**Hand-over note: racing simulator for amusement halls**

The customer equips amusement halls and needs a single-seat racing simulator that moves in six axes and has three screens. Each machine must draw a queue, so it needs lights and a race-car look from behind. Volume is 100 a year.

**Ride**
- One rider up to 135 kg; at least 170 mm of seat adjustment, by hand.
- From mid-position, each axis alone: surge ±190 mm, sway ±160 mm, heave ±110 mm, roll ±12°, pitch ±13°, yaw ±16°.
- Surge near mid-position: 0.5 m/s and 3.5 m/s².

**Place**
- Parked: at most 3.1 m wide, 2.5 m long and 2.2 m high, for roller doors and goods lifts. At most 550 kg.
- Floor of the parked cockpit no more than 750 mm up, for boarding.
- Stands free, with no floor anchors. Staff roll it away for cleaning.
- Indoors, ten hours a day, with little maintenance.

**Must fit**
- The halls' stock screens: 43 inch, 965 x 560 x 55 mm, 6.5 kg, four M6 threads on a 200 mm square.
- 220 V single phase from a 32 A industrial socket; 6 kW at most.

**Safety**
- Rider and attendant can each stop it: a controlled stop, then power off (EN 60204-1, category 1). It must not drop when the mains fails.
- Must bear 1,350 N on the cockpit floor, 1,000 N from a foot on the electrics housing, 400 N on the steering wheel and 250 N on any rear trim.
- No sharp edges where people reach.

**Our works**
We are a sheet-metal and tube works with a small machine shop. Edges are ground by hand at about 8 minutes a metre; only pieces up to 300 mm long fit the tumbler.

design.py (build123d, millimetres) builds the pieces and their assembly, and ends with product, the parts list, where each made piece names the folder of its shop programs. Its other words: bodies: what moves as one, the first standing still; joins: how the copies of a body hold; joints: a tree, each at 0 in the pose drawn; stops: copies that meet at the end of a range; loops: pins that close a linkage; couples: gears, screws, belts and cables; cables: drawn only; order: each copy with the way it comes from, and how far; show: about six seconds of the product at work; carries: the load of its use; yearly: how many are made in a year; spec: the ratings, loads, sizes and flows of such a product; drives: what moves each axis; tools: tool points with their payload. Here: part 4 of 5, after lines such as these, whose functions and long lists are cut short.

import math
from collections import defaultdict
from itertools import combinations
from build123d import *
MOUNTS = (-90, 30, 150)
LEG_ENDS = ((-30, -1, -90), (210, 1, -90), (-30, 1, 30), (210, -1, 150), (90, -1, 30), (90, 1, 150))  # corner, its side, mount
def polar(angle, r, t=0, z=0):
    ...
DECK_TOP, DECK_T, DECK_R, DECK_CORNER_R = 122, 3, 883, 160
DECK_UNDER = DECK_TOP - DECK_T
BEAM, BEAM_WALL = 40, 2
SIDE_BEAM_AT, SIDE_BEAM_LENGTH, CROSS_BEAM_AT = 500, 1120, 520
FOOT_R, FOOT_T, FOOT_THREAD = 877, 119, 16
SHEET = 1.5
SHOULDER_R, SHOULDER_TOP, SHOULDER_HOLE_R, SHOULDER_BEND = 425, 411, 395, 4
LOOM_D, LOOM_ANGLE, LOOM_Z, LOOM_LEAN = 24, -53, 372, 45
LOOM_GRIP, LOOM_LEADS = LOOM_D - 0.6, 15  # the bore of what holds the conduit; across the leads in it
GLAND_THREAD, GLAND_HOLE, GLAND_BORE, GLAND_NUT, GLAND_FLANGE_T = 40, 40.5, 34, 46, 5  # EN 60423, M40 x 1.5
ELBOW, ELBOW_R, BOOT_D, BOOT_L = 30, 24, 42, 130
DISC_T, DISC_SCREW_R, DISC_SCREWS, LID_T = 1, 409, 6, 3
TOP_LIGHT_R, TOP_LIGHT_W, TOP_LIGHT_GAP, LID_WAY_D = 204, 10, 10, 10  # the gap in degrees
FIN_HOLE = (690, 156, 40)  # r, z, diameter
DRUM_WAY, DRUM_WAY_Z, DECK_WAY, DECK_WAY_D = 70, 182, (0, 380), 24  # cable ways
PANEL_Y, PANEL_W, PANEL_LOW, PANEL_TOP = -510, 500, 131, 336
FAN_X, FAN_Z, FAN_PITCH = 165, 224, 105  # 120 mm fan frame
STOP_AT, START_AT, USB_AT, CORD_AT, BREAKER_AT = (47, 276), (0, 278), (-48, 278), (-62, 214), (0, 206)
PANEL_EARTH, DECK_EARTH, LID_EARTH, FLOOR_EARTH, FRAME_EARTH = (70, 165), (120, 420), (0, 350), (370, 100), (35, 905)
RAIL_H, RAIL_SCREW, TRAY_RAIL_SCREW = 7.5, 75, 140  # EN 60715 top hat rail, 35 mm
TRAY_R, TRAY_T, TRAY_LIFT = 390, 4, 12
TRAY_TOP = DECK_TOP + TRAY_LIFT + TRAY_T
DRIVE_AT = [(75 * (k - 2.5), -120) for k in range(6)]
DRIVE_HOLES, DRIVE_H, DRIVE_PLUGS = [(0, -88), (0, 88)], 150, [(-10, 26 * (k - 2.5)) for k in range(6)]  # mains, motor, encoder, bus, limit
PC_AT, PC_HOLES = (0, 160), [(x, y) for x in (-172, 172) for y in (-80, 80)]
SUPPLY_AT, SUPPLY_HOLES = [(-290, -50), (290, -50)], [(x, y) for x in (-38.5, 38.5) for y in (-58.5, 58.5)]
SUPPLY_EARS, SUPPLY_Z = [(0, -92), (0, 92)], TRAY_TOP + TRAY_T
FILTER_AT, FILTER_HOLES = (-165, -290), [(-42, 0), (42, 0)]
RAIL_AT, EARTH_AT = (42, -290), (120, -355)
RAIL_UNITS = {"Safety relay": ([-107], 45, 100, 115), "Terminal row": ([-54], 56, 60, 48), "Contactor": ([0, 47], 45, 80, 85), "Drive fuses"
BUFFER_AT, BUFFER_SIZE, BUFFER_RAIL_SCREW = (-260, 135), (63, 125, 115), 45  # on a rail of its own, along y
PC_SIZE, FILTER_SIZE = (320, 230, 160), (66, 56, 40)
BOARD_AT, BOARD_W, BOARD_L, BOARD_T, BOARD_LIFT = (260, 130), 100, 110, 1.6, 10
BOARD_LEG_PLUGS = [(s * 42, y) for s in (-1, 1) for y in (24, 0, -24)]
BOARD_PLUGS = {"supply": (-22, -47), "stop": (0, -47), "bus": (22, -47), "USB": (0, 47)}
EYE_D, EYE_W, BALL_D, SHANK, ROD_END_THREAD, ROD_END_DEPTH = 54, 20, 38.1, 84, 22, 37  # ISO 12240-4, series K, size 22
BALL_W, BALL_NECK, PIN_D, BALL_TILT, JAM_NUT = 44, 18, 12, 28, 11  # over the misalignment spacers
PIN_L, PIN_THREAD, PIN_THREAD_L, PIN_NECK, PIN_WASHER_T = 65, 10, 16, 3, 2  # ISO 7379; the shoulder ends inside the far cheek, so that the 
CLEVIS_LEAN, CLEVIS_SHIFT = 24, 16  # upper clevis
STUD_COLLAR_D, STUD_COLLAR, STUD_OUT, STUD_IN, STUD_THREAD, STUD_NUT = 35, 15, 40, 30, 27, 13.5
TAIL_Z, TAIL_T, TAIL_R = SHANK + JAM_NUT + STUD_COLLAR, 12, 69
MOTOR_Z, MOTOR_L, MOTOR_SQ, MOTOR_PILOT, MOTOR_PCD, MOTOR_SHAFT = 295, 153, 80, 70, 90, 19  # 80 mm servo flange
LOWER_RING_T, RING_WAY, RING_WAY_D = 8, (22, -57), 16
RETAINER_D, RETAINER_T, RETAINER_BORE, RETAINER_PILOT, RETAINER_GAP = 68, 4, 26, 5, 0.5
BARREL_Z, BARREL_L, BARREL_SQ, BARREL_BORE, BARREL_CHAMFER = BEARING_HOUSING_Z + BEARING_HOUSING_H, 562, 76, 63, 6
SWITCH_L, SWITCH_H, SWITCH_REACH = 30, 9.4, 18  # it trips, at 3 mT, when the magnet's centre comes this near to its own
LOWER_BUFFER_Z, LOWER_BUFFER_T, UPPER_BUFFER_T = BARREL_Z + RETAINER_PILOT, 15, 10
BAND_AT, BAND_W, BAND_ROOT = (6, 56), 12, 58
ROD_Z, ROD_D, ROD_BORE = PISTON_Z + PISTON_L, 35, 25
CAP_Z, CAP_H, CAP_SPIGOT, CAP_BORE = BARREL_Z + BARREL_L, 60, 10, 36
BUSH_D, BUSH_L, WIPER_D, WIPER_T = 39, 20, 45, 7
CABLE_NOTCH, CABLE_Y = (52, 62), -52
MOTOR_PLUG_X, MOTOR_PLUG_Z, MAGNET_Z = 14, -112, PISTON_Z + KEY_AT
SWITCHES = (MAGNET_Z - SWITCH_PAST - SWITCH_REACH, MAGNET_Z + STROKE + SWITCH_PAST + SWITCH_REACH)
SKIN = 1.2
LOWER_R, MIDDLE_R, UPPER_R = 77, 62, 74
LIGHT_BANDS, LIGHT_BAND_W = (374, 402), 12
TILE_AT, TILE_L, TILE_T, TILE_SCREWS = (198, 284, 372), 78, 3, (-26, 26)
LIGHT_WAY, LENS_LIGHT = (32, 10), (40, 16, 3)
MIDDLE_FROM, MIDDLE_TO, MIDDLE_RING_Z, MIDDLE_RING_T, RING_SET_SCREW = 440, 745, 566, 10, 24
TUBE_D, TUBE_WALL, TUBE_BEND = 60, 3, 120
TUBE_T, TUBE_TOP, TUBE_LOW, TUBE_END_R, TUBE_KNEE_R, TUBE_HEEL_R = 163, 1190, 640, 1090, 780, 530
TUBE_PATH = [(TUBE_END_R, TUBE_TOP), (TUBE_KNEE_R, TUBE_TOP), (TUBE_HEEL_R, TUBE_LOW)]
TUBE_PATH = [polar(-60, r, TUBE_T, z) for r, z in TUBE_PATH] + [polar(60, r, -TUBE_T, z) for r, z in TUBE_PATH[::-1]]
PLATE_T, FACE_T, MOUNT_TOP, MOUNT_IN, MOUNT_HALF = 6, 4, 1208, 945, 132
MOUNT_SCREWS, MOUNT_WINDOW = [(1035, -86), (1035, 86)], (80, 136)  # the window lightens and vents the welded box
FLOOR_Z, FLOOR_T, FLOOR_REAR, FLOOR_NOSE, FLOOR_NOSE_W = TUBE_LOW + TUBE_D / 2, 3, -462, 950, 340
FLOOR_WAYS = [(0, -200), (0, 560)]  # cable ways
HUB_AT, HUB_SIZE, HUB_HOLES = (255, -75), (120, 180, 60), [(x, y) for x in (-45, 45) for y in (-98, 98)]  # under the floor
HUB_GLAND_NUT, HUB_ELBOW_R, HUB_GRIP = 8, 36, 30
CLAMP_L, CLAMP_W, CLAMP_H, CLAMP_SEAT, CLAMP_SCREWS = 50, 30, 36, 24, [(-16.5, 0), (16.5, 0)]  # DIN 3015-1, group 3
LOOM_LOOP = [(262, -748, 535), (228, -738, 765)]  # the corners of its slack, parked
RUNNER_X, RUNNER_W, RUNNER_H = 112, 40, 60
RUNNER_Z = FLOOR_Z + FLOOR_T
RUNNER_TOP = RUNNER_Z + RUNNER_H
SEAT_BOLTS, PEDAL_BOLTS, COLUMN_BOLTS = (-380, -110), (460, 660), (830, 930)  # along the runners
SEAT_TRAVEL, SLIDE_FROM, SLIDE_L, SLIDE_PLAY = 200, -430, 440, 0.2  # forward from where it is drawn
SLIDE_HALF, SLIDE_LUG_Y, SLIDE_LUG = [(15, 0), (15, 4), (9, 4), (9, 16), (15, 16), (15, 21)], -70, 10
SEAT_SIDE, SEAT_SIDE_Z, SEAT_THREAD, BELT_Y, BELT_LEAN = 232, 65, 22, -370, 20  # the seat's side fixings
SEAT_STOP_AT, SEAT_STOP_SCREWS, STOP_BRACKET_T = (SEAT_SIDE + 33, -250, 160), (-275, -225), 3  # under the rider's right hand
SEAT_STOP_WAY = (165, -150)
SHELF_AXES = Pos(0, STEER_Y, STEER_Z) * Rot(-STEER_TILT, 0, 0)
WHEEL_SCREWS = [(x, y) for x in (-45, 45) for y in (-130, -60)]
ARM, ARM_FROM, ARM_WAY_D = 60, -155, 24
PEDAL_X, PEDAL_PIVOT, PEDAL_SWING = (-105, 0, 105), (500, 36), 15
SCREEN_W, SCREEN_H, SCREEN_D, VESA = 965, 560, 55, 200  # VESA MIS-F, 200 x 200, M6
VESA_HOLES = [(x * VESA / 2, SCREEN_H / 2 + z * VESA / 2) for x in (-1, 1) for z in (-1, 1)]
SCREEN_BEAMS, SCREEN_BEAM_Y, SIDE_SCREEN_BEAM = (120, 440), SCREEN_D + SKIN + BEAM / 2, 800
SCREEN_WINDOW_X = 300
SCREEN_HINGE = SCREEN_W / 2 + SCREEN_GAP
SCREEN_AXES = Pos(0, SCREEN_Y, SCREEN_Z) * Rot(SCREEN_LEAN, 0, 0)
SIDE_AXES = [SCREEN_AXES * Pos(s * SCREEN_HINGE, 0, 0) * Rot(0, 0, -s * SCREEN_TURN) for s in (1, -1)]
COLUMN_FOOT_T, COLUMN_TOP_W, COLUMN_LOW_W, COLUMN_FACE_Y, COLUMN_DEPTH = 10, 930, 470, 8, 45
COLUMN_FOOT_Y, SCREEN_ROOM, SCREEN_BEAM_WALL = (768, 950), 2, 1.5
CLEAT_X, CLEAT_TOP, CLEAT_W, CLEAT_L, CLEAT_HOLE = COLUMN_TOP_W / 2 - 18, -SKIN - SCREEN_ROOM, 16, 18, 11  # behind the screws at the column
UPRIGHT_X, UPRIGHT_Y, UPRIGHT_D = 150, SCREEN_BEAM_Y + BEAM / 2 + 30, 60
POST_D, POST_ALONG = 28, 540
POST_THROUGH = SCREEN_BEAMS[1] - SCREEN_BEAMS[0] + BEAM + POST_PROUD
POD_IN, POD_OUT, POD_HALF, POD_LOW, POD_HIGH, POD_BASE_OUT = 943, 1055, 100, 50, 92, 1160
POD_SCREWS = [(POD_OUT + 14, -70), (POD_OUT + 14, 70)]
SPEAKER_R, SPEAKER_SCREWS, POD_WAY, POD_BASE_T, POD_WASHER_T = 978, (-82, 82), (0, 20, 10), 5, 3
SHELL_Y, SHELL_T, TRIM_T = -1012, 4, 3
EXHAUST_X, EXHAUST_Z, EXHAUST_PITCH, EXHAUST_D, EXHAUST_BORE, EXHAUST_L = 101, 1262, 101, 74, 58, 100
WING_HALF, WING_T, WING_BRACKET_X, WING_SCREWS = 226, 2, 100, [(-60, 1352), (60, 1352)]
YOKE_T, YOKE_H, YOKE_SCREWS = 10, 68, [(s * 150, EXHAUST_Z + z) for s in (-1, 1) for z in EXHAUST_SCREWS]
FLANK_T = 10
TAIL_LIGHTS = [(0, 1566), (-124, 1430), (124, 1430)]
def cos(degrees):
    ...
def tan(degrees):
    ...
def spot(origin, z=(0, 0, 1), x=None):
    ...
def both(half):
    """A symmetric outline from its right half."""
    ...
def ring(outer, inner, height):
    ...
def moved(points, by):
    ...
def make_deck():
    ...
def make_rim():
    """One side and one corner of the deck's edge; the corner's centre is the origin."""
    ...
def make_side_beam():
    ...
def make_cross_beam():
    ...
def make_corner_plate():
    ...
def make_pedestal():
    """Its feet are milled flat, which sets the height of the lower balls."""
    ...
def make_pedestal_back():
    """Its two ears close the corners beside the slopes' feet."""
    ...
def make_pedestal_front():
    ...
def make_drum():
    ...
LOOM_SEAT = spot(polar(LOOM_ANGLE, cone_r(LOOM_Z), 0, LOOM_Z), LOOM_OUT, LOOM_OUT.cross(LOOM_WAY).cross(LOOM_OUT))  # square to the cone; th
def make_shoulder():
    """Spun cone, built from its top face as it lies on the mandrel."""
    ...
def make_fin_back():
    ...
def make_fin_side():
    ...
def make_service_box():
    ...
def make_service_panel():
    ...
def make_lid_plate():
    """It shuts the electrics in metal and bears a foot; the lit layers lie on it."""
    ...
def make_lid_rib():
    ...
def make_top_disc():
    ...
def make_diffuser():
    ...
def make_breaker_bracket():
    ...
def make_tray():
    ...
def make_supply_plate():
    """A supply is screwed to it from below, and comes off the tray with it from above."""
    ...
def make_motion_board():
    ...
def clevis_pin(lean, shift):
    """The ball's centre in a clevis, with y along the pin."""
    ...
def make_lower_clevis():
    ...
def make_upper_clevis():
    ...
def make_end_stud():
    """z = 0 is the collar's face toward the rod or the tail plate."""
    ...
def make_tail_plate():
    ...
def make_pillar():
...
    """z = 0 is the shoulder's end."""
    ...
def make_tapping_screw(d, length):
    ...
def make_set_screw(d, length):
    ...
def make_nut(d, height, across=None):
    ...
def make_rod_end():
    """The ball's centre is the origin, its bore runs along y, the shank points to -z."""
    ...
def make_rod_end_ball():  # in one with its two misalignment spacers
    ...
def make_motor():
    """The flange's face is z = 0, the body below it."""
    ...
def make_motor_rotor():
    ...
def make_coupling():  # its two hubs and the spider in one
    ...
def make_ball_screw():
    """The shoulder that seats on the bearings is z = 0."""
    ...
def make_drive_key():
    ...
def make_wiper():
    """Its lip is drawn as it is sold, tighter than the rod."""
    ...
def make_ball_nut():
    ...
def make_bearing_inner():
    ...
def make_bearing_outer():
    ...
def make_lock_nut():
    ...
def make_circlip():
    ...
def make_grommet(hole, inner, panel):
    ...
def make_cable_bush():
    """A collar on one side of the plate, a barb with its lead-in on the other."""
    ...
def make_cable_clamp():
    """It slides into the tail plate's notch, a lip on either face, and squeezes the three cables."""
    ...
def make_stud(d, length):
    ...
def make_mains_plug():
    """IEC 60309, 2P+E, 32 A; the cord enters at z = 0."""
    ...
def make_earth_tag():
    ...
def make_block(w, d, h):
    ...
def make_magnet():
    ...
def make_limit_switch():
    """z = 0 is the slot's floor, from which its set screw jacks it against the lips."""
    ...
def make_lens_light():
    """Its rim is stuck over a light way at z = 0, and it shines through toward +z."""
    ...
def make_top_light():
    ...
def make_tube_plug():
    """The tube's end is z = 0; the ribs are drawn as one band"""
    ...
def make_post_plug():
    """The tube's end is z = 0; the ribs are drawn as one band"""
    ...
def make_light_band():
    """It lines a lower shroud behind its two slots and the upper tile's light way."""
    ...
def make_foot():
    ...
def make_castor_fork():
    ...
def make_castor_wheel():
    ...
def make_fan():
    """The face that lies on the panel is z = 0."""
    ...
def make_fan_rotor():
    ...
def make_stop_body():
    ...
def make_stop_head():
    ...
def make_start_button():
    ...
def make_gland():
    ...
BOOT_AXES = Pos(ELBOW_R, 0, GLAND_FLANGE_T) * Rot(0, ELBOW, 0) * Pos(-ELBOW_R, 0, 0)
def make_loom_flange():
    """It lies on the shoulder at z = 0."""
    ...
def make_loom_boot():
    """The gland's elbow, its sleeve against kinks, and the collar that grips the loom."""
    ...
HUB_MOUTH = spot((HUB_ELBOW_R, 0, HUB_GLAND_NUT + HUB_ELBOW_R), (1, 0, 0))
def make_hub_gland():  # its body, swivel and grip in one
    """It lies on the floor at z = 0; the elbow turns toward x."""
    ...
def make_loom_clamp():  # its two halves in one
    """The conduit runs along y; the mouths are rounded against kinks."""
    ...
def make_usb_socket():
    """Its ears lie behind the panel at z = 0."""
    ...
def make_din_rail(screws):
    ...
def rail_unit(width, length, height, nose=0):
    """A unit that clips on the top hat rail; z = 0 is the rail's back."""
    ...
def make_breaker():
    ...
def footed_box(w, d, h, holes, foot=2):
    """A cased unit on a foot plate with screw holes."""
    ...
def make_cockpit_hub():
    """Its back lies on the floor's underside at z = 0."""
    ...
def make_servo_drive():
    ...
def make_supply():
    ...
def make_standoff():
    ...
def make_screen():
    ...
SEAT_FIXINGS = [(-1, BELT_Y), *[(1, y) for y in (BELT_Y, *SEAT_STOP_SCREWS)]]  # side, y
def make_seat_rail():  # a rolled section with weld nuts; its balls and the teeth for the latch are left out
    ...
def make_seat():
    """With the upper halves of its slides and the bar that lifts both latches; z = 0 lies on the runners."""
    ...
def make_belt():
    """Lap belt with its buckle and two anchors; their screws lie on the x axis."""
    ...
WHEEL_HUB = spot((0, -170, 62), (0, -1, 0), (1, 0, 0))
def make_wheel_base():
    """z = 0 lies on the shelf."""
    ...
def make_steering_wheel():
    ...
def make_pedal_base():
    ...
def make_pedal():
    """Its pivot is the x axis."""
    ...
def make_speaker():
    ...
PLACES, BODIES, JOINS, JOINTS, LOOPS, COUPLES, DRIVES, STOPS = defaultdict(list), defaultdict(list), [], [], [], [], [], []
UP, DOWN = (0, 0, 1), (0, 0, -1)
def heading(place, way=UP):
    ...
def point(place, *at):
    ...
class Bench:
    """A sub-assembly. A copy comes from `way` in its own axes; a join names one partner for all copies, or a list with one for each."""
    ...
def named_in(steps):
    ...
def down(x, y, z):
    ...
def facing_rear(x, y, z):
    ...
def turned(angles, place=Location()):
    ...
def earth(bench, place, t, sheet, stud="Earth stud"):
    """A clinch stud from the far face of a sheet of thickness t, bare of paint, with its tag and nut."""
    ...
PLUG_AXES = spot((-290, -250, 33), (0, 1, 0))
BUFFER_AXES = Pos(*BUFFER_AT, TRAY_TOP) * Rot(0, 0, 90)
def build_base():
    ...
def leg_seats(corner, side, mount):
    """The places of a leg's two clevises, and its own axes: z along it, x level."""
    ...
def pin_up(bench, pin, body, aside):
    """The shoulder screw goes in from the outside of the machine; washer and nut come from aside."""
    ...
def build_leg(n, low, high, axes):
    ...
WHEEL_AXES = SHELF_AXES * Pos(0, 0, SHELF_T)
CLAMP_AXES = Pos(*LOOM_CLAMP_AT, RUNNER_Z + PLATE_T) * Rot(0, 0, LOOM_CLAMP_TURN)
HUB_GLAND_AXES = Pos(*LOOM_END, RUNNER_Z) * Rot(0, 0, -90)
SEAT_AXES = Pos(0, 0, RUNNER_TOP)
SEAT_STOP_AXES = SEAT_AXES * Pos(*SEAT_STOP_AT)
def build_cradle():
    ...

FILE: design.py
def build_screen_frame():
    frame = Bench("screen frame", "cockpit")
    foot = frame.put("Column foot", Pos(0, 0, RUNNER_TOP))
    uprights = frame.put("Upright", *[spot((s * UPRIGHT_X, UPRIGHT_Y, 0), UP, (0, 1, 0)) for s in (-1, 1)], axes=SCREEN_AXES, weld=foot)
    beams = lambda s: [spot((0, SCREEN_BEAM_Y, z), (s, 0, 0), (0, 1, 0)) for z in SCREEN_BEAMS]
    centre = frame.put("Centre beam", *beams(1), way=(-1, 0, 0), axes=SCREEN_AXES, weld=tuple(uprights))
    column = frame.put("Column", way=(0, -1, 0.2), axes=SCREEN_AXES, weld=foot)
    tray = frame.put("Centre tray", way=(0, -1, 0), axes=SCREEN_AXES, weld=(*centre, column))
    frame.put("Column cleat", *[Pos(s * CLEAT_X, COLUMN_FACE_Y + SKIN, CLEAT_TOP) for s in (-1, 1)], way=(0, 1, 0), axes=SCREEN_AXES, weld=tray)
    root = frame.put("Arm beam", spot((0, UPRIGHT_Y, arm_z(ARM_ROOT_Y)), (1, 0, 0), UP), way=(0, -1, 0), axes=SCREEN_AXES, weld=tuple(uprights))
    arm = frame.put("Steering arm", ARM_AXES, way=DOWN, weld=root)
    frame.put("Steering shelf", SHELF_AXES, weld=arm)
    posts = []
    for s, axes, mount in zip((1, -1), SIDE_AXES, MOUNTS[1:]):
        side = frame.put("Side screen beam", *beams(s), axes=axes, weld=centre)
        post = frame.put("Post", spot((s * POST_ENTRY.X, POST_ENTRY.Y, POST_ENTRY.Z), heading(SCREEN_AXES), heading(SCREEN_AXES, (0, 1, 0))), way=DOWN, travel=POST_THROUGH + BEAM, weld=tuple(side))
        frame.put("Side tray", Pos(s * SCREEN_HINGE, 0, SCREEN_H * (s < 0)) * Rot(0, 180 * (s < 0), 0), way=(0, -1, 0), axes=axes, weld=tuple(side))
        frame.put("Pod base", Rot(0, 0, mount) * Pos(0, 0, MOUNT_TOP), way=DOWN, weld=post)
        posts.append(post)
    earth(frame, Pos(*FRAME_EARTH, RUNNER_TOP) * Rot(0, 0, -90), COLUMN_FOOT_T, foot, "Long earth stud")
    frame.put("Trim screw", *[facing_rear(s * CLEAT_X, COLUMN_FACE_Y, CLEAT_TOP - CLEAT_HOLE) for s in (-1, 1)], axes=SCREEN_AXES, travel=30)
    frame.put("Arm plug", down(0, 0, ARM_FROM), axes=ARM_AXES, travel=40, press=arm)
    frame.put("Post plug", *[place * Pos(0, 0, POST_THROUGH) for place in PLACES["Post"]], travel=40, press=posts)
    frame.put("Column grommet", facing_rear(0, COLUMN_FACE_Y + SKIN, ARM_WAY_Z), way=DOWN, axes=SCREEN_AXES, travel=40)
    return frame


def build_back_shell():
    tail = Bench("tail", "cockpit")
    shell = tail.put("Back shell")
    rear, yoke_rear = facing_rear(0, SHELL_REAR, 0), facing_rear(0, YOKE_REAR, 0)

    def pair(piece, t, right=rear, left=rear, **joins):
        """The left one is turned over."""
        places = ((right, UP), (left * Pos(0, 0, t) * Rot(0, 180, 0), DOWN))
        return [tail.put(piece, place, way=way, **{how: to[k] for how, to in joins.items()}) for k, (place, way) in enumerate(places)]

    tail.put("Centre plate", rear, glue=shell)
    for piece in ("Brow plate", "Cheek plate", "Jaw plate", "Chin plate"):
        pair(piece, TRIM_T, glue=(shell, shell))
    tail.put("Crown lens", rear)
    pair("Visor lens", TRIM_T)
    tail.put("Button screw M4x8", *[facing_rear(x, SHELL_REAR - TRIM_T, z) for x, z in (*CROWN_SCREWS, *both(VISOR_SCREWS))], travel=20)
    tail.put("Lens light", *[facing_rear(x, SHELL_Y, z) for x, z in TAIL_LIGHTS], way=DOWN, travel=30, glue=shell)
    yoke = tail.put("Flank yoke", yoke_rear)
    tail.put("Button screw M6x12", *[spot((x, SHELL_Y, z), (0, 1, 0)) for x, z in YOKE_SCREWS], travel=20)
    flanks = pair("Flank", FLANK_T, *[yoke_rear * flared(s) for s in (1, -1)], glue=(yoke, yoke))
    for piece in ("Flank overlay", "Flank hem"):
        pair(piece, TRIM_T, *[yoke_rear * flared(s) * Pos(0, 0, FLANK_T) for s in (1, -1)], glue=flanks)
    return tail


def fit_tail(tail):
    tail.add(build_back_shell())
    tail.put("Button screw M6x12", *[Pos(t, -r, MOUNT_TOP + SHELL_T) for r, t in MOUNT_SCREWS])
    wing = Bench("wing", "cockpit")
    blade = wing.put("Wing", weld=wing.put("Wing bracket"))  # TIG
    wing.put("Wing end", Pos(WING_HALF, 0, 0), way=(1, 0, 0), weld=blade)
    wing.put("Wing end", Pos(-WING_HALF - TRIM_T, 0, 0), way=(-1, 0, 0), weld=blade)
    tail.add(wing, (0, -1, 0), 200)
    tail.put("Button screw M6x16", *[spot((x, SHELL_Y, z), (0, 1, 0)) for x, z in WING_SCREWS], travel=30)
    tail.put("Lock nut M6", *[facing_rear(x, SHELL_REAR - TRIM_T, z) for x, z in WING_SCREWS], travel=20, then=[Vector(0, 0, -50), Vector(0, -200, 0)])
    for s in (-1, 1):
        twin = Bench(f"exhaust {s:+}", "cockpit", facing_rear(s * EXHAUST_X, YOKE_REAR, EXHAUST_Z))
        twin.put("Exhaust", *[Pos(x * EXHAUST_PITCH / 2, 0, TRIM_T) for x in (-1, 1)], weld=twin.put("Exhaust plate"))
        tail.add(twin, travel=200)
    tail.put("Button screw M5x12", *[facing_rear(x, YOKE_REAR - TRIM_T, z) for x, z in EXHAUST_HOLES], travel=160)


def fit_cockpit(machine):
    from_below = lambda piece, rows: machine.put(piece, *[down(s * RUNNER_X, y, FLOOR_Z) for s in (-1, 1) for y in rows], then=[Vector(0, math.copysign(1200, rows[0]), 0)])
    fit_tail(machine)
    seat, rail, _ = machine.unit([("Seat", "seat"), *[("Seat rail", None, Pos(s * RUNNER_X, 0, 0)) for s in (-1, 1)]], SEAT_AXES, travel=600)
    JOINTS.append({"name": "seat", "type": "slide", "on": "cockpit", "moves": "seat", "at": point(SEAT_AXES, 0, SLIDE_LUG_Y, 0), "axis": [0, 1, 0], "range": [0, SEAT_TRAVEL], "holds_by": [rail, seat]})  # sprung latches inside both slides lock it every 10
    STOPS.extend({"joint": "seat", "at": end, "between": [seat, rail]} for end in (0, SEAT_TRAVEL))
    from_below("Cap screw M8x80", SEAT_BOLTS)
    machine.put("Lap belt", Pos(0, BELT_Y, SEAT_SIDE_Z) * Rot(-BELT_LEAN, 0, 0), axes=SEAT_AXES, travel=250, body="seat")
    stop = Bench("rider's stop", "seat", SEAT_AXES)
    stop.put("Stop bracket")
    stop.unit([("Stop button", None), ("Stop button head", None)], Pos(*SEAT_STOP_AT))
    stop.put("Stop button nut", Pos(*SEAT_STOP_AT) * down(0, 0, -STOP_BRACKET_T), travel=60)
    machine.add(stop, travel=200)
    machine.put("Cap screw M8x20", *[spot((s * (SEAT_SIDE + STOP_BRACKET_T), y, SEAT_SIDE_Z), (s, 0, 0)) for s, y in SEAT_FIXINGS], axes=SEAT_AXES, travel=100, body="seat")
    pedals = dict(zip(("clutch", "brake", "throttle"), PEDAL_X))
    machine.unit([("Pedal base", None), *[("Pedal", name, Pos(x, *PEDAL_PIVOT)) for name, x in pedals.items()]], Pos(0, 0, RUNNER_TOP), travel=600)
    for name, x in pedals.items():
        JOINTS.append({"name": name, "type": "hinge", "on": "cockpit", "moves": name, "at": [x, PEDAL_PIVOT[0], RUNNER_TOP + PEDAL_PIVOT[1]], "axis": [-1, 0, 0], "range": [0, PEDAL_SWING], "holds_by": "hand"})  # a foot presses it; its return spring and stops are inside the bought set
    from_below("Cap screw M8x75", PEDAL_BOLTS)
    machine.add(build_screen_frame())
    from_below("Cap screw M8x75", COLUMN_BOLTS)
    machine.unit([("Wheel base", None), ("Steering wheel", "wheel", WHEEL_HUB)], WHEEL_AXES)
    machine.put("Button screw M6x12", *[down(*p, 0) for p in WHEEL_SCREWS], axes=SHELF_AXES, travel=100, then=[Vector(-300, 0, 0), Vector(0, 0, 1000)])
    JOINTS.append({"name": "steering", "type": "hinge", "on": "cockpit", "moves": "wheel", "at": (WHEEL_AXES * WHEEL_HUB).position, "axis": heading(WHEEL_AXES * WHEEL_HUB)})
    DRIVES.append({"joint": "steering", "by": ["Wheel base-1", "Steering wheel-1"], "rated": 5, "peak": 8, "speed": 1800})
    for axes in (SCREEN_AXES, *[side * Pos(s * SCREEN_HINGE, 0, 0) for s, side in zip((1, -1), SIDE_AXES)]):
        screen = machine.put("Screen", way=(0, -1, 0), axes=axes, travel=100, then=[heading(axes) * 700])
        machine.put("Button screw M6x12", *[spot((x, SCREEN_D + SKIN, z), (0, 1, 0)) for x, z in VESA_HOLES], axes=axes, travel=60)
        if axes is not SCREEN_AXES:
            machine.put("Screen bezel", facing_rear(0, 0, -SCREEN_ROOM), axes=axes, travel=30, then=[heading(axes) * 700], glue=screen)
    for mount in turned(MOUNTS[1:], Pos(0, 0, POD_BASE_TOP)):
        machine.put("Wide washer", *[Pos(*p, 0) for p in MOUNT_SCREWS], axes=mount, travel=40)
        machine.put("Button screw M6x16", *[Pos(*p, POD_WASHER_T) for p in MOUNT_SCREWS], axes=mount, travel=40)
        machine.put("Speaker", Pos(SPEAKER_R, 0, 0), axes=mount, travel=60)
        machine.put("Button screw M4x6", *[Pos(SPEAKER_R, t, 2) for t in SPEAKER_SCREWS], axes=mount, travel=40)
        pod = Bench(f"pod {len(PLACES['Pod']) + 1}", "cockpit", mount)
        pod.put("Pod lens", POD_LID * Pos(0, 0, -SKIN - TRIM_T), way=heading(POD_LID.inverse(), DOWN), glue=pod.put("Pod"))
        pod.put("Pod grommet", spot((POD_OUT - SKIN, *POD_WAY[:2]), (1, 0, 0)), travel=40)
        machine.add(pod, travel=45)
        machine.put("Button screw M4x5", *[Pos(*p, SKIN) for p in POD_SCREWS], axes=mount, travel=40)


LEGS = [leg_seats(*ends) for ends in LEG_ENDS]
MACHINE, WAITING = build_base(), {}
# The legs wait on trestles beside their forks while the cradle comes down on a hoist. Then each is pinned below, swung into its upper fork and pinned there.
for number, (low_seat, high_seat, leg_axes) in enumerate(LEGS, 1):
    MACHINE.add(built := build_leg(number, low_seat, high_seat, leg_axes), travel=100)
    WAITING.update(dict.fromkeys(named_in(built.steps), heading(leg_axes, (0, -90, 10))))
MACHINE.add(build_cradle(), travel=600, aside=WAITING)
for low_seat, high_seat, leg_axes in LEGS:
    top_pin = high_seat * clevis_pin(CLEVIS_LEAN, CLEVIS_SHIFT)
    pin_up(MACHINE, low_seat * clevis_pin(0, 0), "base", heading(leg_axes) * 20 + Vector(UP).cross(heading(leg_axes, (1, 0, 0))) * -500)
    pin_up(MACHINE, top_pin, "cockpit", heading(top_pin) * 30)
MACHINE.body = "cockpit"
fit_cockpit(MACHINE)


def copies(piece, shape):
    return [place * shape for place in PLACES[piece]]


# ================================================================ wiring
# Each cable is drawn as one line with all its cores; the ties that hold it every 200 mm are left out
CABLES, EARTH_WIRE = [], "#7fb52a rubber"


def on(body, *points, axes=Location()):
    return [(body, point(axes, *p)) for p in points]


def cable(d, route, finish="black rubber", loose=0):
    """A cable along straight runs between the route's points. Its corners are bent round, at a radius up to loose where there is room."""
    corners = [p for _, p in route]
    ways = [(b - a).normalized() for a, b in zip(corners, corners[1:])]
    through = [[*route[0], ways[0]]]
    for last, (body, corner), following, before, after in zip(corners, route[1:], corners[2:], ways, ways[1:]):
        if (turn := before.get_angle(after)) > 1:
            room = 0.46 * min((corner - last).length, (following - corner).length)
            run = max(3.2 * d * tan(turn / 2), min(loose * tan(turn / 2), room))
            through += [[body, corner - before * run, before], [body, corner + after * run, after]]
        else:
            through.append([body, corner, after])
    CABLES.append({"d": d, "finish": finish, "through": [*through, [*route[-1], ways[-1]]]})


def beside(points, by):
    """The same run, shifted to its left."""
    points = [Vector(p) for p in points]
    lefts = [Vector(UP).cross(b - a).normalized() for a, b in zip(points, points[1:])]
    return [p + (a + b) * by / (1 + a.dot(b)) for p, a, b in zip(points, lefts[:1] + lefts, lefts + lefts[-1:])]


def risen(at, z):
    return [at, (at[0], at[1], z)]


def jumper(d, start, end, z, finish="grey rubber"):
    cable(d, on("base", *risen(start, z), *risen(end, z)[::-1]), finish)


def drive_plug(k, which):
    return (*moved(DRIVE_PLUGS, DRIVE_AT[k])[which], TRAY_TOP + DRIVE_H + 12)


def board_plug(at):
    return (*moved([at], BOARD_AT)[0], TRAY_TOP + BOARD_LIFT + BOARD_T + 6)


def terminal(unit, x, y, k=0):
    places, width, length, height = RAIL_UNITS[unit]
    return (RAIL_AT[0] + places[k] + x * width / 4, RAIL_AT[1] + y * (length / 2 - 8), TRAY_TOP + height)


def supply_terminal(k, x):
    return (SUPPLY_AT[k][0] + x, SUPPLY_AT[k][1] - 72, SUPPLY_Z + 16)


def to_tag(stud, z, coming):
    x, y = stud
    return [(x - 45, y, coming), (x - 45, y, z), (x - 19, y, z)]


def computer_port(x, z):
    y = PC_AT[1] - PC_SIZE[1] / 2
    return [(x, y, TRAY_TOP + 110), *risen((x, y - 30, TRAY_TOP + 110), z)]


def wire_leg(n, corner, side, axes):
    """Motor, encoder and switch cables: out through the tail plate, in a loop over the deck, through the fin and the drum."""
    k, barrel, (r, z, _), face = (5, 0, 4, 1, 3, 2)[n - 1], f"barrel {n}", FIN_HOLE, -BARREL_SQ / 2
    lane, (home_in, home_out), end_in = face - 3.5, (SWITCHES[0] - SWITCH_L / 2, SWITCHES[0] + SWITCH_L / 2), SWITCHES[1] - SWITCH_L / 2
    over_deck = [(775, 232, DECK_TOP + 22), (722, 262, DECK_TOP + 8), (655, 215, DECK_TOP + 8), (r, 135, z), (r, 17, z), (560, 17, DRUM_WAY_Z), (425, 17, DRUM_WAY_Z)]
    plug_z = MOTOR_Z + MOTOR_PLUG_Z - 17
    through_ring = lambda aside: [(RING_WAY[0], RING_WAY[1] + aside, MOTOR_Z + h) for h in (30, -30)]
    switch_lead = [(0, lane, home_in), (0, face - 5, home_in - 30), (0, face - 12, MOTOR_Z + 120), *through_ring(1.6), (0, CABLE_Y, plug_z + 55)]
    runs = ((10, MOTOR_PLUG_X, [(MOTOR_PLUG_X, CABLE_Y, plug_z)], drive_plug(k, 1)), (8, -MOTOR_PLUG_X, [(-MOTOR_PLUG_X, CABLE_Y, plug_z)], drive_plug(k, 2)), (6, 0, switch_lead, board_plug(BOARD_LEG_PLUGS[n - 1])))
    for level, (d, x, inside, end) in enumerate(runs):
        run = [p.rotate(Axis.Z, corner) for p in beside([(a, side * t, h) for a, t, h in over_deck], -0.68 * x)]
        top = 334 + 8 * level + 3 * n
        cable(d, on(barrel, *inside, (x, CABLE_Y, TAIL_Z - 25), axes=axes) + on("base", *run, (run[-1].X, run[-1].Y, top), *risen(end, top)[::-1]), loose=50)
    jumper(4, board_plug(BOARD_LEG_PLUGS[n - 1]), drive_plug(k, 4), 314 + 3 * n)
    ring_z, light_z = MIDDLE_RING_Z + 25, CAP_Z - 265
    cable(4, on(barrel, (0, lane, home_out), (0, lane, end_in), axes=axes))
    band = (8, SKIN + 2 - LOWER_R, LIGHT_BANDS[1] + 6)
    cable(4, on(barrel, (2, lane, home_in), (8, face - 14, MOTOR_Z + 130), band, axes=axes))
    for s in (-1, 1):
        cable(4, on(barrel, (2 * s, lane, home_out), (9 * s, lane, home_out + 14), (9 * s, lane, ring_z), (s * (4 - face), lane, ring_z + 20), (s * (4 - face), 0, ring_z + 60), (s * (2 - face), 0, light_z), axes=axes))
    first, wall, z = 330 - 60 * (n <= 2), LOWER_R - SKIN - 2, TILE_AT[0]
    edge = lambda angle, s: polar(angle, wall, s * LENS_LIGHT[1] / 2, z)
    corner = lambda angle: polar(angle, wall / cos(30), 0, z)
    cable(3, on(barrel, band, (band[0] + 4, band[1] + 8, band[2] - 12), *through_ring(-3.2), corner(first - 30) + Vector(0, 0, 20), edge(first, -1), axes=axes))  # looped on from the light band's terminals
    for angle in (first, first + 120):
        cable(3, on(barrel, edge(angle, 1), corner(angle + 30), corner(angle + 90), edge(angle + 120, -1), axes=axes))

def wire_cabinet():
    x, z = CORD_AT
    inner, (low, high), filter_top = PANEL_Y + 45, (BREAKER_AT[1] + s * 44 for s in (-1, 1)), TRAY_TOP + FILTER_SIZE[2]
    floor_loop = [(-292, -700, 6), (-262, -810, 6), (-140, -838, 6), (-55, -760, 6), (-100, -660, 55), (-92, -612, 155)]
    cable(12, on("base", PLUG_AXES.position, (-290, -300, 33), (-270, -420, 6), *floor_loop, (x, -575, z), *risen((x, inner, z), 300), *risen((16, inner, high), 300)[::-1]), loose=150)
    cable(8, on("base", *risen((-16, inner, low), DECK_TOP + 10), (-125, inner, DECK_TOP + 10), (-140, -410, 150), (FILTER_AT[0] - 15, -370, 230), *risen((FILTER_AT[0] - 15, FILTER_AT[1], filter_top), 230)[::-1]), "grey rubber")
    jumper(8, (FILTER_AT[0] + 15, FILTER_AT[1], filter_top), terminal("Terminal row", -1, -1), 290)
    jumper(8, terminal("Terminal row", 1, -1), terminal("Contactor", 1, -1), 278)
    jumper(8, terminal("Contactor", -1, 1), terminal("Contactor", 1, 1, 1), 254)
    jumper(8, terminal("Contactor", -1, -1, 1), terminal("Drive fuses", 1, -1), 262)
    for k in range(6):
        jumper(7, terminal("Drive fuses", (k - 3) * 0.54, 1), drive_plug(k, 0), 330 + 8 * (k % 3))
    for k in range(5):
        jumper(5, drive_plug(k, 3), drive_plug(k + 1, 3), 320, "purple rubber")
        jumper(5, drive_plug(k, 5), drive_plug(k + 1, 5), 320, "yellow rubber")
    for k, s in enumerate((-1, 1)):
        jumper(6, terminal("Terminal row", s, 1), supply_terminal(k, 30 * -s), 345)
    cable(6, on("base", *computer_port(130, 352), *risen(terminal("Terminal row", 1, 1), 352)[::-1]), "grey rubber")
    bar = risen(terminal("Terminal row", 1, -1), 245)
    cable(5, on("base", *bar, *to_tag(EARTH_AT, TRAY_TOP + 3, 245)), EARTH_WIRE)
    cable(5, on("base", *bar, (-10, -362, 245), (-90, -362, 245), (-260, -260, 245), (-250, 0, 280), (-250, 300, 280), *to_tag(DECK_EARTH, DECK_TOP + 3, 245)), EARTH_WIRE)
    cable(5, on("base", *bar, (-20, -345, 300), (-280, -150, 320), (-280, 150, 300), *to_tag(LID_EARTH, SHOULDER_TOP - 3, 350)), EARTH_WIRE)  # long enough to lift the lid
    x, z = PANEL_EARTH
    cable(5, on("base", *risen(terminal("Terminal row", -1, -1), 215), (-30, -380, 215), (135, -420, 215), (x, -475, 225), (x, PANEL_Y + SHEET + 3, z + 45), (x, PANEL_Y + SHEET + 3, z + 19)), EARTH_WIRE)

    jumper(4, supply_terminal(0, 10), terminal("Safety relay", -1, 1), 330, "red rubber")
    for k in range(2):
        jumper(4, terminal("Safety relay", 1, 1), terminal("Contactor", -1, 2 * k - 1, k), 268 + 6 * k, "yellow rubber")
    width, length, height = BUFFER_SIZE
    for s, end in ((-1, supply_terminal(0, 20)), (1, drive_plug(0, 5))):
        jumper(5, tuple(point(BUFFER_AXES, s * width / 4, 8 - length / 2, height)), end, 320 + 6 * s, "red rubber")
    jumper(4, supply_terminal(0, -5), terminal("Contactor", 1, 1), 324, "red rubber")
    jumper(4, terminal("Contactor", 1, -1, 1), drive_plug(5, 5), 356, "red rubber")
    jumper(5, terminal("Safety relay", -1, 1), drive_plug(0, 5), 356, "yellow rubber")
    for s in (-1, 1):
        cable(4, on("base", *risen(supply_terminal(0, -25), 300), (-240, -340, 300), (s * FAN_X, -400, 270), (s * FAN_X, -460, FAN_Z), (s * FAN_X, PANEL_Y + SHEET + 25, FAN_Z)), "red rubber")
    for (x, z), depth, s in ((STOP_AT, 47, 1), (START_AT, 30, -1)):
        cable(4, on("base", *risen(terminal("Safety relay", s, -1), z), (x, -420, z), (x, PANEL_Y + depth, z)), "yellow rubber")

    jumper(6, supply_terminal(1, 25), board_plug(BOARD_PLUGS["supply"]), 200, "red rubber")
    jumper(4, terminal("Safety relay", 1, 1), board_plug(BOARD_PLUGS["stop"]), 336, "yellow rubber")
    jumper(5, drive_plug(5, 3), board_plug(BOARD_PLUGS["bus"]), 328, "purple rubber")
    cable(4, on("base", *computer_port(100, 320), *risen(board_plug(BOARD_PLUGS["USB"]), 320)[::-1]))
    cable(4, on("base", *computer_port(-48, 362), (USB_AT[0], -380, 362), (USB_AT[0], -420, USB_AT[1]), (USB_AT[0], PANEL_Y + SHEET + 32, USB_AT[1])))
    for s, finish in ((1, "red rubber"), (-1, "black rubber")):
        r, z = TOP_LIGHT_R + 1.1 * s, SHOULDER_TOP + LID_T + TRIM_T - 1
        cable(2, on("base", *risen(supply_terminal(1, 10 + 3 * s), 330), *risen((r, -1.5, z), 330)[::-1], polar(TOP_LIGHT_GAP - 1, r, 0, z)), finish)
    for angle in MOUNTS:
        under, end = DECK_UNDER - BEAM - 15, polar(angle, SIDE_BEAM_AT - 5, 0, DECK_UNDER - BEAM - 1.5)
        cable(4, on("base", *risen(supply_terminal(1, 0), 190), (335, 60, 190), (325, 200, 190), (180, 330, 190), *risen((*DECK_WAY, under), 190)[::-1], polar(angle, SIDE_BEAM_AT - 90, 0, under), end), "red rubber")


def wire_cockpit():
    (hx, hy), (width, length, _), below, under_tube = HUB_AT, HUB_SIZE, FLOOR_Z - 25, TUBE_LOW - TUBE_D / 2 - 8
    port = lambda across, ahead=40: [(hx + across, hy + length / 2, below), (hx + across, hy + length / 2 + ahead, below)]
    mouth, elbow, boot = point(LOOM_SEAT, 0, 0, -60), GLAND_FLANGE_T + ELBOW_R * tan(ELBOW / 2), LOOM_SEAT * BOOT_AXES
    # From the boot to the clamp the loom stands free, in a loop of 750 that opens as the cockpit rises. The clamp holds it outside the cradle's tube:
    # in every pose of play it stays 15 or more off tube, floor and legs, and bends at a radius of 80 or more. From the clamp to the hub it lies still.
    loop = (on("base", (0, 0, BOOT_L + 55), axes=boot) + on("base", LOOM_LOOP[0]) + on("cockpit", LOOM_LOOP[1])
            + on("cockpit", (0, -70, CLAMP_H / 2), (0, 60, CLAMP_H / 2), axes=CLAMP_AXES) + on("cockpit", (0, 0, HUB_GRIP + 50), axes=HUB_GLAND_AXES * HUB_MOUTH))
    cable(LOOM_D, on("base", (0, 0, 20), axes=boot) + loop + on("cockpit", (0, 0, 0), axes=HUB_GLAND_AXES * HUB_MOUTH), loose=105)
    into_hub = on("cockpit", (0, 0, HUB_GLAND_NUT + HUB_ELBOW_R), (0, 0, -FLOOR_T - 12), axes=HUB_GLAND_AXES)
    cable(LOOM_LEADS, on("base", mouth, point(LOOM_SEAT, 0, 0, elbow)) + loop + into_hub, loose=105)
    feeds = ((terminal("Terminal row", 1, -1), 8.5, "grey rubber"), (terminal("Terminal row", -1, -1), 5, EARTH_WIRE), (terminal("Safety relay", 1, -1), 4, "yellow rubber"))
    for start, d, finish in feeds:
        cable(d, on("base", *risen(start, 300), mouth), finish)
    jumper(6, terminal("Drive fuses", 1.62, 1), terminal("Terminal row", 1, -1), 310)  # the wheel's switched mains joins the five-core cable
    for y, d in ((70, 4.5), (82, 4)):
        cable(d, on("base", (PC_AT[0] + PC_SIZE[0] / 2, y, 225), (190 + y, y, 225), (190 + y, -130, 260), point(LOOM_SEAT, 0, 0, -110), mouth), loose=50)  # video, USB

    x, y = FLOOR_EARTH
    cable(5, on("cockpit", *port(50, 25), (x - 65, y, FLOOR_Z - 3), (x - 19, y, FLOOR_Z - 3)), EARTH_WIRE)

    # All leads leave the hub under the floor, where no foot comes, and rise behind the column
    back, along, cross = UPRIGHT_Y + UPRIGHT_D / 2 + 8, SCREEN_H / 2 - 80, TUBE_PATH[2].X
    forward = lambda lane: [(lane, cross - 150, below), (lane, cross - 50, under_tube), (lane, cross + 50, under_tube), (lane, cross + 130, FLOOR_Z - 8)]
    to_column = lambda across, lane: on("cockpit", *port(across), *forward(lane), (lane, FLOOR_NOSE + 45, FLOOR_Z - 8), (lane, FLOOR_NOSE + 45, 800)) + on("cockpit", (lane, back, -400), axes=SCREEN_AXES)
    for k, s in enumerate((0, 1, -1)):
        lane, z = 140 + 11 * k, along + 25 * (s < 0)
        trunk = to_column(5 + 13 * k, lane) + on("cockpit", (lane, back, z), axes=SCREEN_AXES)
        axes, plug = (SIDE_AXES[s < 0], s * (SCREEN_HINGE - SCREEN_WINDOW_X)) if s else (SCREEN_AXES, SCREEN_WINDOW_X)
        trunk += on("cockpit", (s * SCREEN_HINGE, back, z), axes=SCREEN_AXES) * bool(s)
        cable(10, trunk + on("cockpit", (plug, back - 30 * bool(s), z), (plug, SCREEN_D, z), axes=axes))
        if s:
            beam = on("cockpit", (plug + 40 * s, SCREEN_D, z), (plug + 40 * s, 110, z), (s * (POST_ALONG - 20), 110, z), (s * (POST_ALONG - 20), 95, -110), axes=axes)
            cable(4, beam + on("cockpit", *[(r, POD_WAY[0], POD_BASE_TOP + POD_WAY[1]) for r in (POD_OUT + 22, SPEAKER_R + 28)], axes=Rot(0, 0, MOUNTS[1 + (s < 0)])))

    over_arm = on("cockpit", (50, back, ARM_WAY_Z), (0, ARM_ROOT_Y - 30, ARM_WAY_Z), (0, COLUMN_FACE_Y - 52, ARM_WAY_Z), axes=SCREEN_AXES)
    cable(6, to_column(-18, 50) + over_arm + on("cockpit", (0, 60, 4), (0, 10, 40), (0, -30, 40), axes=SHELF_AXES))
    x, y = FRAME_EARTH
    cable(5, on("cockpit", *port(-38), *forward(x), *risen((x, FLOOR_NOSE + 45, FLOOR_Z - 8), COLUMN_FOOT_TOP + 3), (x, y + 19, COLUMN_FOOT_TOP + 3)), EARTH_WIRE)

    # The stop button's lead is tied under the seat, and a loop beside the runner gives it the seat's travel
    (x, y), drop = SEAT_STOP_WAY, SEAT_SIDE_Z - SEAT_STOP_AT[2] - 35
    cable(4, on("seat", (0, 0, -47), (0, 0, drop), (x + 20 - SEAT_STOP_AT[0], 0, drop - 10), axes=SEAT_STOP_AXES)
          + on("cockpit", (x, y - 200, RUNNER_Z + 50), (x, y - 200, RUNNER_Z + 8), (x, y - 50, RUNNER_Z + 8), (x, y - 35, RUNNER_Z + 35), *risen((x, y, below), RUNNER_Z + 35)[::-1], (hx - width / 2, y, below)), "yellow rubber")
    rear, pedals = FLOOR_WAYS
    cable(4, on("cockpit", *port(-28), *forward(pedals[0])[:-1], *risen((*pedals, under_tube), RUNNER_TOP)))
    sag = [(50, -70, 620), (30, -115, 490), (-35, -160, 450), (-110, -190, 465), (-55, -200, 560)]
    lead_y, light_y = SHELL_Y + 25, SHELL_Y + LENS_LIGHT[2]
    to_light = lambda x, z: [(x, lead_y, z), (x, light_y, z)]
    up_back = [(0, -525, RUNNER_TOP + 14), (0, -722, MOUNT_TOP - 40), (0, -960, MOUNT_TOP + 60), (0, lead_y, 1400), *to_light(*TAIL_LIGHTS[0])]
    cable(5, on("cockpit", (hx - width / 2, hy + 40, below), (hx - width / 2 - 50, hy + 40, below), *sag, *risen((*rear, below), RUNNER_TOP + 12), *up_back), loose=40)
    for light in TAIL_LIGHTS[1:]:  # looped on from the first light's terminals
        cable(3, on("cockpit", *to_light(*TAIL_LIGHTS[0])[::-1], *to_light(*light)))


for number, ((corner_angle, corner_side, _), (*_, leg_axes)) in enumerate(zip(LEG_ENDS, LEGS), 1):
    wire_leg(number, corner_angle, corner_side, leg_axes)
wire_cabinet()
wire_cockpit()


if __name__ == "__main__":
    assembly = Compound(children=[
        *copies("Deck", make_deck()),  # Deck
        *copies("Corner plate", make_corner_plate()),  # Corner plate
        *copies("Side beam", make_side_beam()),  # Side beam
        *copies("Cross beam", make_cross_beam()),  # Cross beam
        *copies("Rim", make_rim()),  # Rim
        *copies("Pedestal back", make_pedestal_back()),  # Pedestal back
        *copies("Pedestal front", make_pedestal_front()),  # Pedestal front
        *copies("Pedestal", make_pedestal()),  # Pedestal
        *copies("Breaker bracket", make_breaker_bracket()),  # Breaker bracket
        *copies("Drum", make_drum()),  # Drum
        *copies("Shoulder", make_shoulder()),  # Shoulder
        *copies("Service box", make_service_box()),  # Service box
        *copies("Fin back", make_fin_back()),  # Fin back
        *copies("Fin side", make_fin_side()),  # Fin side
        *copies("Castor", make_castor_fork()),  # Castor
        *copies("Castor wheel", make_castor_wheel()),  # Castor wheel
        *copies("Cap screw M8x12", make_cap_screw(8, 12)),  # Cap screw M8x12
        *copies("Nut M16", make_nut(FOOT_THREAD, 14.8)),  # Nut M16
        *copies("Levelling foot", make_foot()),  # Levelling foot
        *copies("Lower clevis", make_lower_clevis()),  # Lower clevis
        *copies("Cap screw M8x20", make_cap_screw(8, 20)),  # Cap screw M8x20
        *copies("Fin grommet", make_grommet(FIN_HOLE[2], 32, SHEET)),  # Fin grommet
        *copies("Tray stud", make_stud(6, 30)),  # Tray stud
        *copies("Earth stud", make_stud(6, 12)),  # Earth stud
        *copies("Earth tag", make_earth_tag()),  # Earth tag
        *copies("Nut M6", make_nut(6, 5.2)),  # Nut M6
        *copies("Deck grommet", make_grommet(DECK_WAY_D, 16, DECK_T)),  # Deck grommet
        *copies("Floor light", make_block(10, 1000, 3)),  # Floor light
        *copies("Tray", make_tray()),  # Tray
        *copies("Supply plate", make_supply_plate()),  # Supply plate
        *copies("Supply 24 V", make_supply()),  # Supply 24 V
        *copies("Button screw M3x6", make_button_screw(3, 6)),  # Button screw M3x6
        *copies("Supply 12 V", make_supply()),  # Supply 12 V
        *copies("Button screw M4x8", make_button_screw(4, 8)),  # Button screw M4x8
        *copies("Servo drive", make_servo_drive()),  # Servo drive
        *copies("Computer", footed_box(*PC_SIZE, PC_HOLES)),  # Computer
        *copies("Mains filter", footed_box(*FILTER_SIZE, FILTER_HOLES)),  # Mains filter
        *copies("Tray rail", make_din_rail(TRAY_RAIL_SCREW)),  # Tray rail
        *copies("Safety relay", rail_unit(*RAIL_UNITS["Safety relay"][1:])),  # Safety relay
        *copies("Terminal row", rail_unit(*RAIL_UNITS["Terminal row"][1:])),  # Terminal row
        *copies("Contactor", rail_unit(*RAIL_UNITS["Contactor"][1:])),  # Contactor
        *copies("Drive fuses", rail_unit(*RAIL_UNITS["Drive fuses"][1:])),  # Drive fuses
        *copies("Buffer rail", make_din_rail(BUFFER_RAIL_SCREW)),  # Buffer rail
        *copies("Buffer module", rail_unit(*BUFFER_SIZE)),  # Buffer module
        *copies("Button screw M4x6", make_button_screw(4, 6)),  # Button screw M4x6
        *copies("Standoff", make_standoff()),  # Standoff
        *copies("Motion board", make_motion_board()),  # Motion board
        *copies("Tray spacer", ring(14, 6.4, TRAY_LIFT)),  # Tray spacer
        *copies("Lock nut M6", make_nut(6, 7)),  # Lock nut M6
        *copies("Breaker rail", make_din_rail(RAIL_SCREW)),  # Breaker rail
        *copies("Breaker", make_breaker()),  # Breaker
        *copies("Service panel", make_service_panel()),  # Service panel
        *copies("Fan", make_fan()),  # Fan
        *copies("Fan rotor", make_fan_rotor()),  # Fan rotor
        *copies("Fan screw", make_tapping_screw(5.5, 13)),  # Fan screw
        *copies("Stop button", make_stop_body()),  # Stop button
        *copies("Stop button head", make_stop_head()),  # Stop button head
        *copies("Start button", make_start_button()),  # Start button
        *copies("Cord gland", make_gland()),  # Cord gland
        *copies("Stop button nut", ring(29, 22, 6)),  # Stop button nut
        *copies("Start button nut", make_nut(19, 3, 22)),  # Start button nut
        *copies("Cord gland nut", make_nut(20, 6, 26)),  # Cord gland nut
        *copies("USB socket", make_usb_socket()),  # USB socket
        *copies("Trim screw", make_tapping_screw(3.5, 9.5)),  # Trim screw
        *copies("Mains plug", make_mains_plug()),  # Mains plug
        *copies("Loom flange", make_loom_flange()),  # Loom flange
        *copies("Loom boot", make_loom_boot()),  # Loom boot
        *copies("Loom nut", make_nut(GLAND_THREAD, 5, GLAND_NUT)),  # Loom nut
        *copies("Lid plate", make_lid_plate()),  # Lid plate
        *copies("Lid rib", make_lid_rib()),  # Lid rib
        *copies("Lid grommet", make_grommet(LID_WAY_D, 6, LID_T)),  # Lid grommet
        *copies("Top disc", make_top_disc()),  # Top disc
        *copies("Diffuser", make_diffuser()),  # Diffuser
        *copies("Top light", make_top_light()),  # Top light
        *copies("Ball screw", make_ball_screw()),  # Ball screw
        *copies("Ball nut", make_ball_nut()),  # Ball nut
        *copies("Piston", make_piston()),  # Piston
        *copies("Cap screw M6x20", make_cap_screw(6, 20)),  # Cap screw M6x20
        *copies("Wear band", ring(BARREL_BORE - 0.2, BAND_ROOT, BAND_W)),  # Wear band
        *copies("Guide key", make_guide_key()),  # Guide key
        *copies("Magnet", make_magnet()),  # Magnet
        *copies("Steady bush", make_steady_bush()),  # Steady bush
        *copies("Circlip", make_circlip()),  # Circlip
        *copies("Rod", make_rod()),  # Rod
        *copies("Front cap", make_front_cap()),  # Front cap
        *copies("Rod bush", ring(BUSH_D + 0.06, ROD_D + 0.04, BUSH_L)),  # Rod bush
        *copies("Wiper", make_wiper()),  # Wiper
        *copies("Upper buffer", ring(55, 37, UPPER_BUFFER_T)),  # Upper buffer
        *copies("Bearing housing", make_bearing_housing()),  # Bearing housing
        *copies("Screw bearing outer", make_bearing_outer()),  # Screw bearing outer
        *copies("Screw bearing inner", make_bearing_inner()),  # Screw bearing inner
        *copies("Bearing retainer", make_bearing_retainer()),  # Bearing retainer
        *copies("Cap screw M4x12", make_cap_screw(4, 12)),  # Cap screw M4x12
        *copies("Lower buffer", ring(36, RETAINER_BORE, LOWER_BUFFER_T)),  # Lower buffer
        *copies("Lock nut", make_lock_nut()),  # Lock nut
        *copies("Barrel", make_barrel()),  # Barrel
        *copies("Cap screw M8x45", make_cap_screw(8, 45)),  # Cap screw M8x45
        *copies("Drive key", make_drive_key()),  # Drive key
        *copies("Coupling", make_coupling()),  # Coupling
        *copies("Coupling housing", make_coupling_housing()),  # Coupling housing
        *copies("Cap screw M5x55", make_cap_screw(5, 55)),  # Cap screw M5x55
        *copies("Lower ring", make_lower_ring()),  # Lower ring
        *copies("Ring grommet", make_cable_bush()),  # Ring grommet
        *copies("Servo motor", make_motor()),  # Servo motor
        *copies("Servo motor rotor", make_motor_rotor()),  # Servo motor rotor
        *copies("Pillar", make_pillar()),  # Pillar
        *copies("Tail plate", make_tail_plate()),  # Tail plate
        *copies("Cable clamp", make_cable_clamp()),  # Cable clamp
        *copies("End stud", make_end_stud()),  # End stud
        *copies("Stud nut", make_nut(STUD_THREAD, STUD_NUT)),  # Stud nut
        *copies("Cap screw M8x200", make_cap_screw(8, 200)),  # Cap screw M8x200
        *copies("Limit switch", make_limit_switch()),  # Limit switch
        *copies("Middle ring", make_middle_ring()),  # Middle ring
        *copies("Set screw", make_set_screw(5, 20)),  # Set screw
        *copies("Leg light", make_block(10, 250, 3)),  # Leg light
        *copies("Shroud cap", make_shroud_cap()),  # Shroud cap
        *copies("Jam nut", make_nut(ROD_END_THREAD, JAM_NUT)),  # Jam nut
        *copies("Rod end", make_rod_end()),  # Rod end
        *copies("Rod end ball", make_rod_end_ball()),  # Rod end ball
        *copies("Upper clevis", make_upper_clevis()),  # Upper clevis
        *copies("Shoulder screw", make_shoulder_screw()),  # Shoulder screw
        *copies("Washer M10", ring(20, 10.5, PIN_WASHER_T)),  # Washer M10
        *copies("Lock nut M10", make_nut(PIN_THREAD, 11.4)),  # Lock nut M10
        *copies("Middle shroud", make_middle_shroud()),  # Middle shroud
        *copies("Rib", make_rib()),  # Rib
        *copies("Long trim screw", make_tapping_screw(3.5, 22)),  # Long trim screw
        *copies("Upper shroud", make_upper_shroud()),  # Upper shroud
        *copies("Armour", make_armour()),  # Armour
        *copies("Lens", make_lens()),  # Lens
        *copies("Lower shroud", make_lower_shroud()),  # Lower shroud
        *copies("Shroud collar", make_shroud_collar()),  # Shroud collar
        *copies("Light band", make_light_band()),  # Light band
        *copies("Lens light", make_lens_light()),  # Lens light
        *copies("Strip tab", make_strip_tab()),  # Strip tab
        *copies("Light strip", make_light_strip()),  # Light strip
        *copies("Lower tile", make_lower_tile()),  # Lower tile
        *copies("Dark tile", make_upper_tile()),  # Dark tile
        *copies("Upper tile", make_upper_tile()),  # Upper tile
        *copies("Button screw M3x10", make_button_screw(3, 10)),  # Button screw M3x10
        *copies("Floor", make_floor()),  # Floor
        *copies("Cradle tube", make_cradle_tube()),  # Cradle tube
        *copies("Floor rib", make_floor_rib()),  # Floor rib
        *copies("Mount face", make_mount_face()),  # Mount face
        *copies("Saddle", make_saddle()),  # Saddle
        *copies("Mount back", make_mount_back()),  # Mount back
        *copies("Mount top", make_mount_top()),  # Mount top
        *copies("Slope panel", make_slope_panel()),  # Slope panel
        *copies("Runner", make_runner()),  # Runner
        *copies("Sleeve", make_sleeve()),  # Sleeve
        *copies("Slotted plate", make_slotted_plate()),  # Slotted plate
        *copies("Loom bracket", make_loom_bracket()),  # Loom bracket
        *copies("Back shell", make_back_shell()),  # Back shell
        *copies("Centre plate", make_centre_plate()),  # Centre plate
        *copies("Brow plate", make_brow_plate()),  # Brow plate
        *copies("Cheek plate", make_cheek_plate()),  # Cheek plate
        *copies("Jaw plate", make_jaw_plate()),  # Jaw plate
        *copies("Chin plate", make_chin_plate()),  # Chin plate
        *copies("Crown lens", make_crown_lens()),  # Crown lens
        *copies("Visor lens", make_visor_lens()),  # Visor lens
        *copies("Flank yoke", make_flank_yoke()),  # Flank yoke
        *copies("Button screw M6x12", make_button_screw(6, 12)),  # Button screw M6x12
        *copies("Flank", make_flank()),  # Flank
        *copies("Flank overlay", make_flank_overlay()),  # Flank overlay
        *copies("Flank hem", make_flank_hem()),  # Flank hem
        *copies("Wing bracket", make_wing_bracket()),  # Wing bracket
        *copies("Wing", make_wing()),  # Wing
        *copies("Wing end", make_wing_end()),  # Wing end
        *copies("Button screw M6x16", make_button_screw(6, 16)),  # Button screw M6x16
        *copies("Exhaust plate", make_exhaust_plate()),  # Exhaust plate
        *copies("Exhaust", make_exhaust()),  # Exhaust
        *copies("Button screw M5x12", make_button_screw(5, 12)),  # Button screw M5x12
        *copies("Floor grommet", make_grommet(FIN_HOLE[2], 32, FLOOR_T)),  # Floor grommet
        *copies("Cockpit hub", make_cockpit_hub()),  # Cockpit hub
        *copies("Hub gland", make_hub_gland()),  # Hub gland
        *copies("Loom clamp", make_loom_clamp()),  # Loom clamp
        *copies("Cap screw M6x30", make_cap_screw(6, 30)),  # Cap screw M6x30
        *copies("Button screw M4x12", make_button_screw(4, 12)),  # Button screw M4x12
        *copies("Lock nut M4", make_nut(4, 5)),  # Lock nut M4
        *copies("Seat", make_seat()),  # Seat
        *copies("Seat rail", make_seat_rail()),  # Seat rail
        *copies("Cap screw M8x80", make_cap_screw(8, 80)),  # Cap screw M8x80
        *copies("Lap belt", make_belt()),  # Lap belt
        *copies("Stop bracket", make_stop_bracket()),  # Stop bracket
        *copies("Pedal base", make_pedal_base()),  # Pedal base
        *copies("Pedal", make_pedal()),  # Pedal
        *copies("Cap screw M8x75", make_cap_screw(8, 75)),  # Cap screw M8x75
        *copies("Wheel base", make_wheel_base()),  # Wheel base
        *copies("Steering wheel", make_steering_wheel()),  # Steering wheel
        *copies("Column foot", make_column_foot()),  # Column foot
        *copies("Upright", make_upright()),  # Upright
        *copies("Centre beam", make_centre_beam()),  # Centre beam
        *copies("Column", make_column()),  # Column
        *copies("Centre tray", make_centre_tray()),  # Centre tray
        *copies("Column cleat", make_column_cleat()),  # Column cleat
        *copies("Arm beam", make_arm_beam()),  # Arm beam
        *copies("Steering arm", make_steering_arm()),  # Steering arm
        *copies("Steering shelf", make_steering_shelf()),  # Steering shelf
        *copies("Long earth stud", make_stud(6, 20)),  # Long earth stud
        *copies("Arm plug", make_tube_plug()),  # Arm plug
        *copies("Column grommet", make_grommet(ARM_WAY_D, 16, SKIN)),  # Column grommet
        *copies("Side screen beam", make_side_screen_beam()),  # Side screen beam
        *copies("Side tray", make_side_tray()),  # Side tray
        *copies("Post", make_post()),  # Post
        *copies("Post plug", make_post_plug()),  # Post plug
        *copies("Pod base", make_pod_base()),  # Pod base
        *copies("Screen", make_screen()),  # Screen
        *copies("Screen bezel", make_screen_bezel()),  # Screen bezel
        *copies("Wide washer", ring(17, 6.4, POD_WASHER_T)),  # Wide washer
        *copies("Speaker", make_speaker()),  # Speaker
        *copies("Pod", make_pod()),  # Pod
        *copies("Pod lens", make_pod_lens()),  # Pod lens
        *copies("Pod grommet", make_grommet(POD_WAY[2], 6, SKIN)),  # Pod grommet
        *copies("Button screw M4x5", make_button_screw(4, 5)),  # Button screw M4x5
    ])


def made(material, finish, *names):
    return {name: {"folder": name.lower().replace(" ", "_"), "material": material, "finish": finish} for name in names}


def bought(what, finish, grams, material="mild steel", *threads, **more):
    return {"bought": what, "finish": finish, "material": material, "grams": grams, **({"threads": list(threads)} if threads else {}), **more}


def thread(male, d, pitch, start, end, at=(0, 0)):
    return {"male": male, "d": d, "pitch": pitch, "from": [*at, start], "to": [*at, end]}


STEEL, SHEET_STEEL, ALUMINIUM, SHEET_ALUMINIUM = "mild steel S235", "steel DC01", "aluminium 6061-T6", "aluminium 5052-H32"
WHITE, BLACK, OPAL = "#eceef4 paint", "#16171a paint", "#dcecff plastic"
MOTOR = "AC servo motor 220 V 1 kW, 80 flange, 3.18 N m, 3000 rpm, keyed shaft, 24 V brake of 4 N m, 17 bit absolute encoder"
BALL_SCREW = "ball screw and nut 20 x 10, thread 530 long, ends machined, 13 kN"
ROD_END = "female rod end PHS22, M22 x 1.5, lined, with misalignment spacers to a 12 mm pin, tilts 28 deg, 50 kN"
BEARING = "angular contact bearing pair 7202 DB, sealed, 15 x 35 x 22"
STOP_BUTTON = "E-stop mushroom switch XB2, 22 mm, head 40, twist release, 2 NC"

FAN, CASTOR, FOOT = "axial fan 120 x 120 x 25, 24 V 4 W", "low machine castor 75 x 32 nylon, swivelling, top plate 100 x 85, 250 kg", "steel levelling foot M16 x 100, base 52 with a rubber sole, 800 kg"
LOOM_GLAND = "conduit gland M40 x 1.5 with a swivel elbow set to 30 deg, strain relief and kink sleeve, for conduit of 24 mm"
SEAT = "racing bucket seat, leatherette, with M8 side fixings, on a pair of locking slides, 200 travel"
WHEEL, PEDALS = "force feedback steering wheel 310 mm on its direct drive servo motor, 8 N m, 24 V, USB", "set of three pedals with return springs and sensors, USB"

PIECES = {
    **made(STEEL, WHITE, "Deck", "Rim", "Side beam", "Cross beam", "Corner plate", "Pedestal", "Pedestal back", "Pedestal front", "Breaker bracket", "Lid plate", "Lid rib"),
    **made(SHEET_STEEL, WHITE, "Drum", "Shoulder", "Service box", "Service panel", "Fin back", "Fin side", "Centre tray", "Side tray", "Column", "Slope panel"),
    **made(STEEL, WHITE, "Cradle tube", "Saddle", "Mount face", "Mount back", "Mount top", "Floor", "Runner", "Sleeve", "Slotted plate", "Floor rib"),
    **made(STEEL, WHITE, "Steering arm", "Arm beam", "Steering shelf"),
    **made(STEEL, WHITE, "Column foot", "Upright", "Centre beam", "Side screen beam", "Post", "Pod base"),
    **made(SHEET_ALUMINIUM, WHITE, "Top disc", "Lower shroud", "Shroud collar", "Upper shroud", "Shroud cap", "Armour", "Strip tab", "Pod"),
    **made(SHEET_ALUMINIUM, BLACK, "Middle shroud", "Wing", "Wing end", "Wing bracket", "Exhaust plate", "Flank yoke"),
    **made(STEEL, BLACK, "Back shell"),
    **made(SHEET_ALUMINIUM, "aluminium", "Tray", "Supply plate", "Lower ring", "Middle ring"),
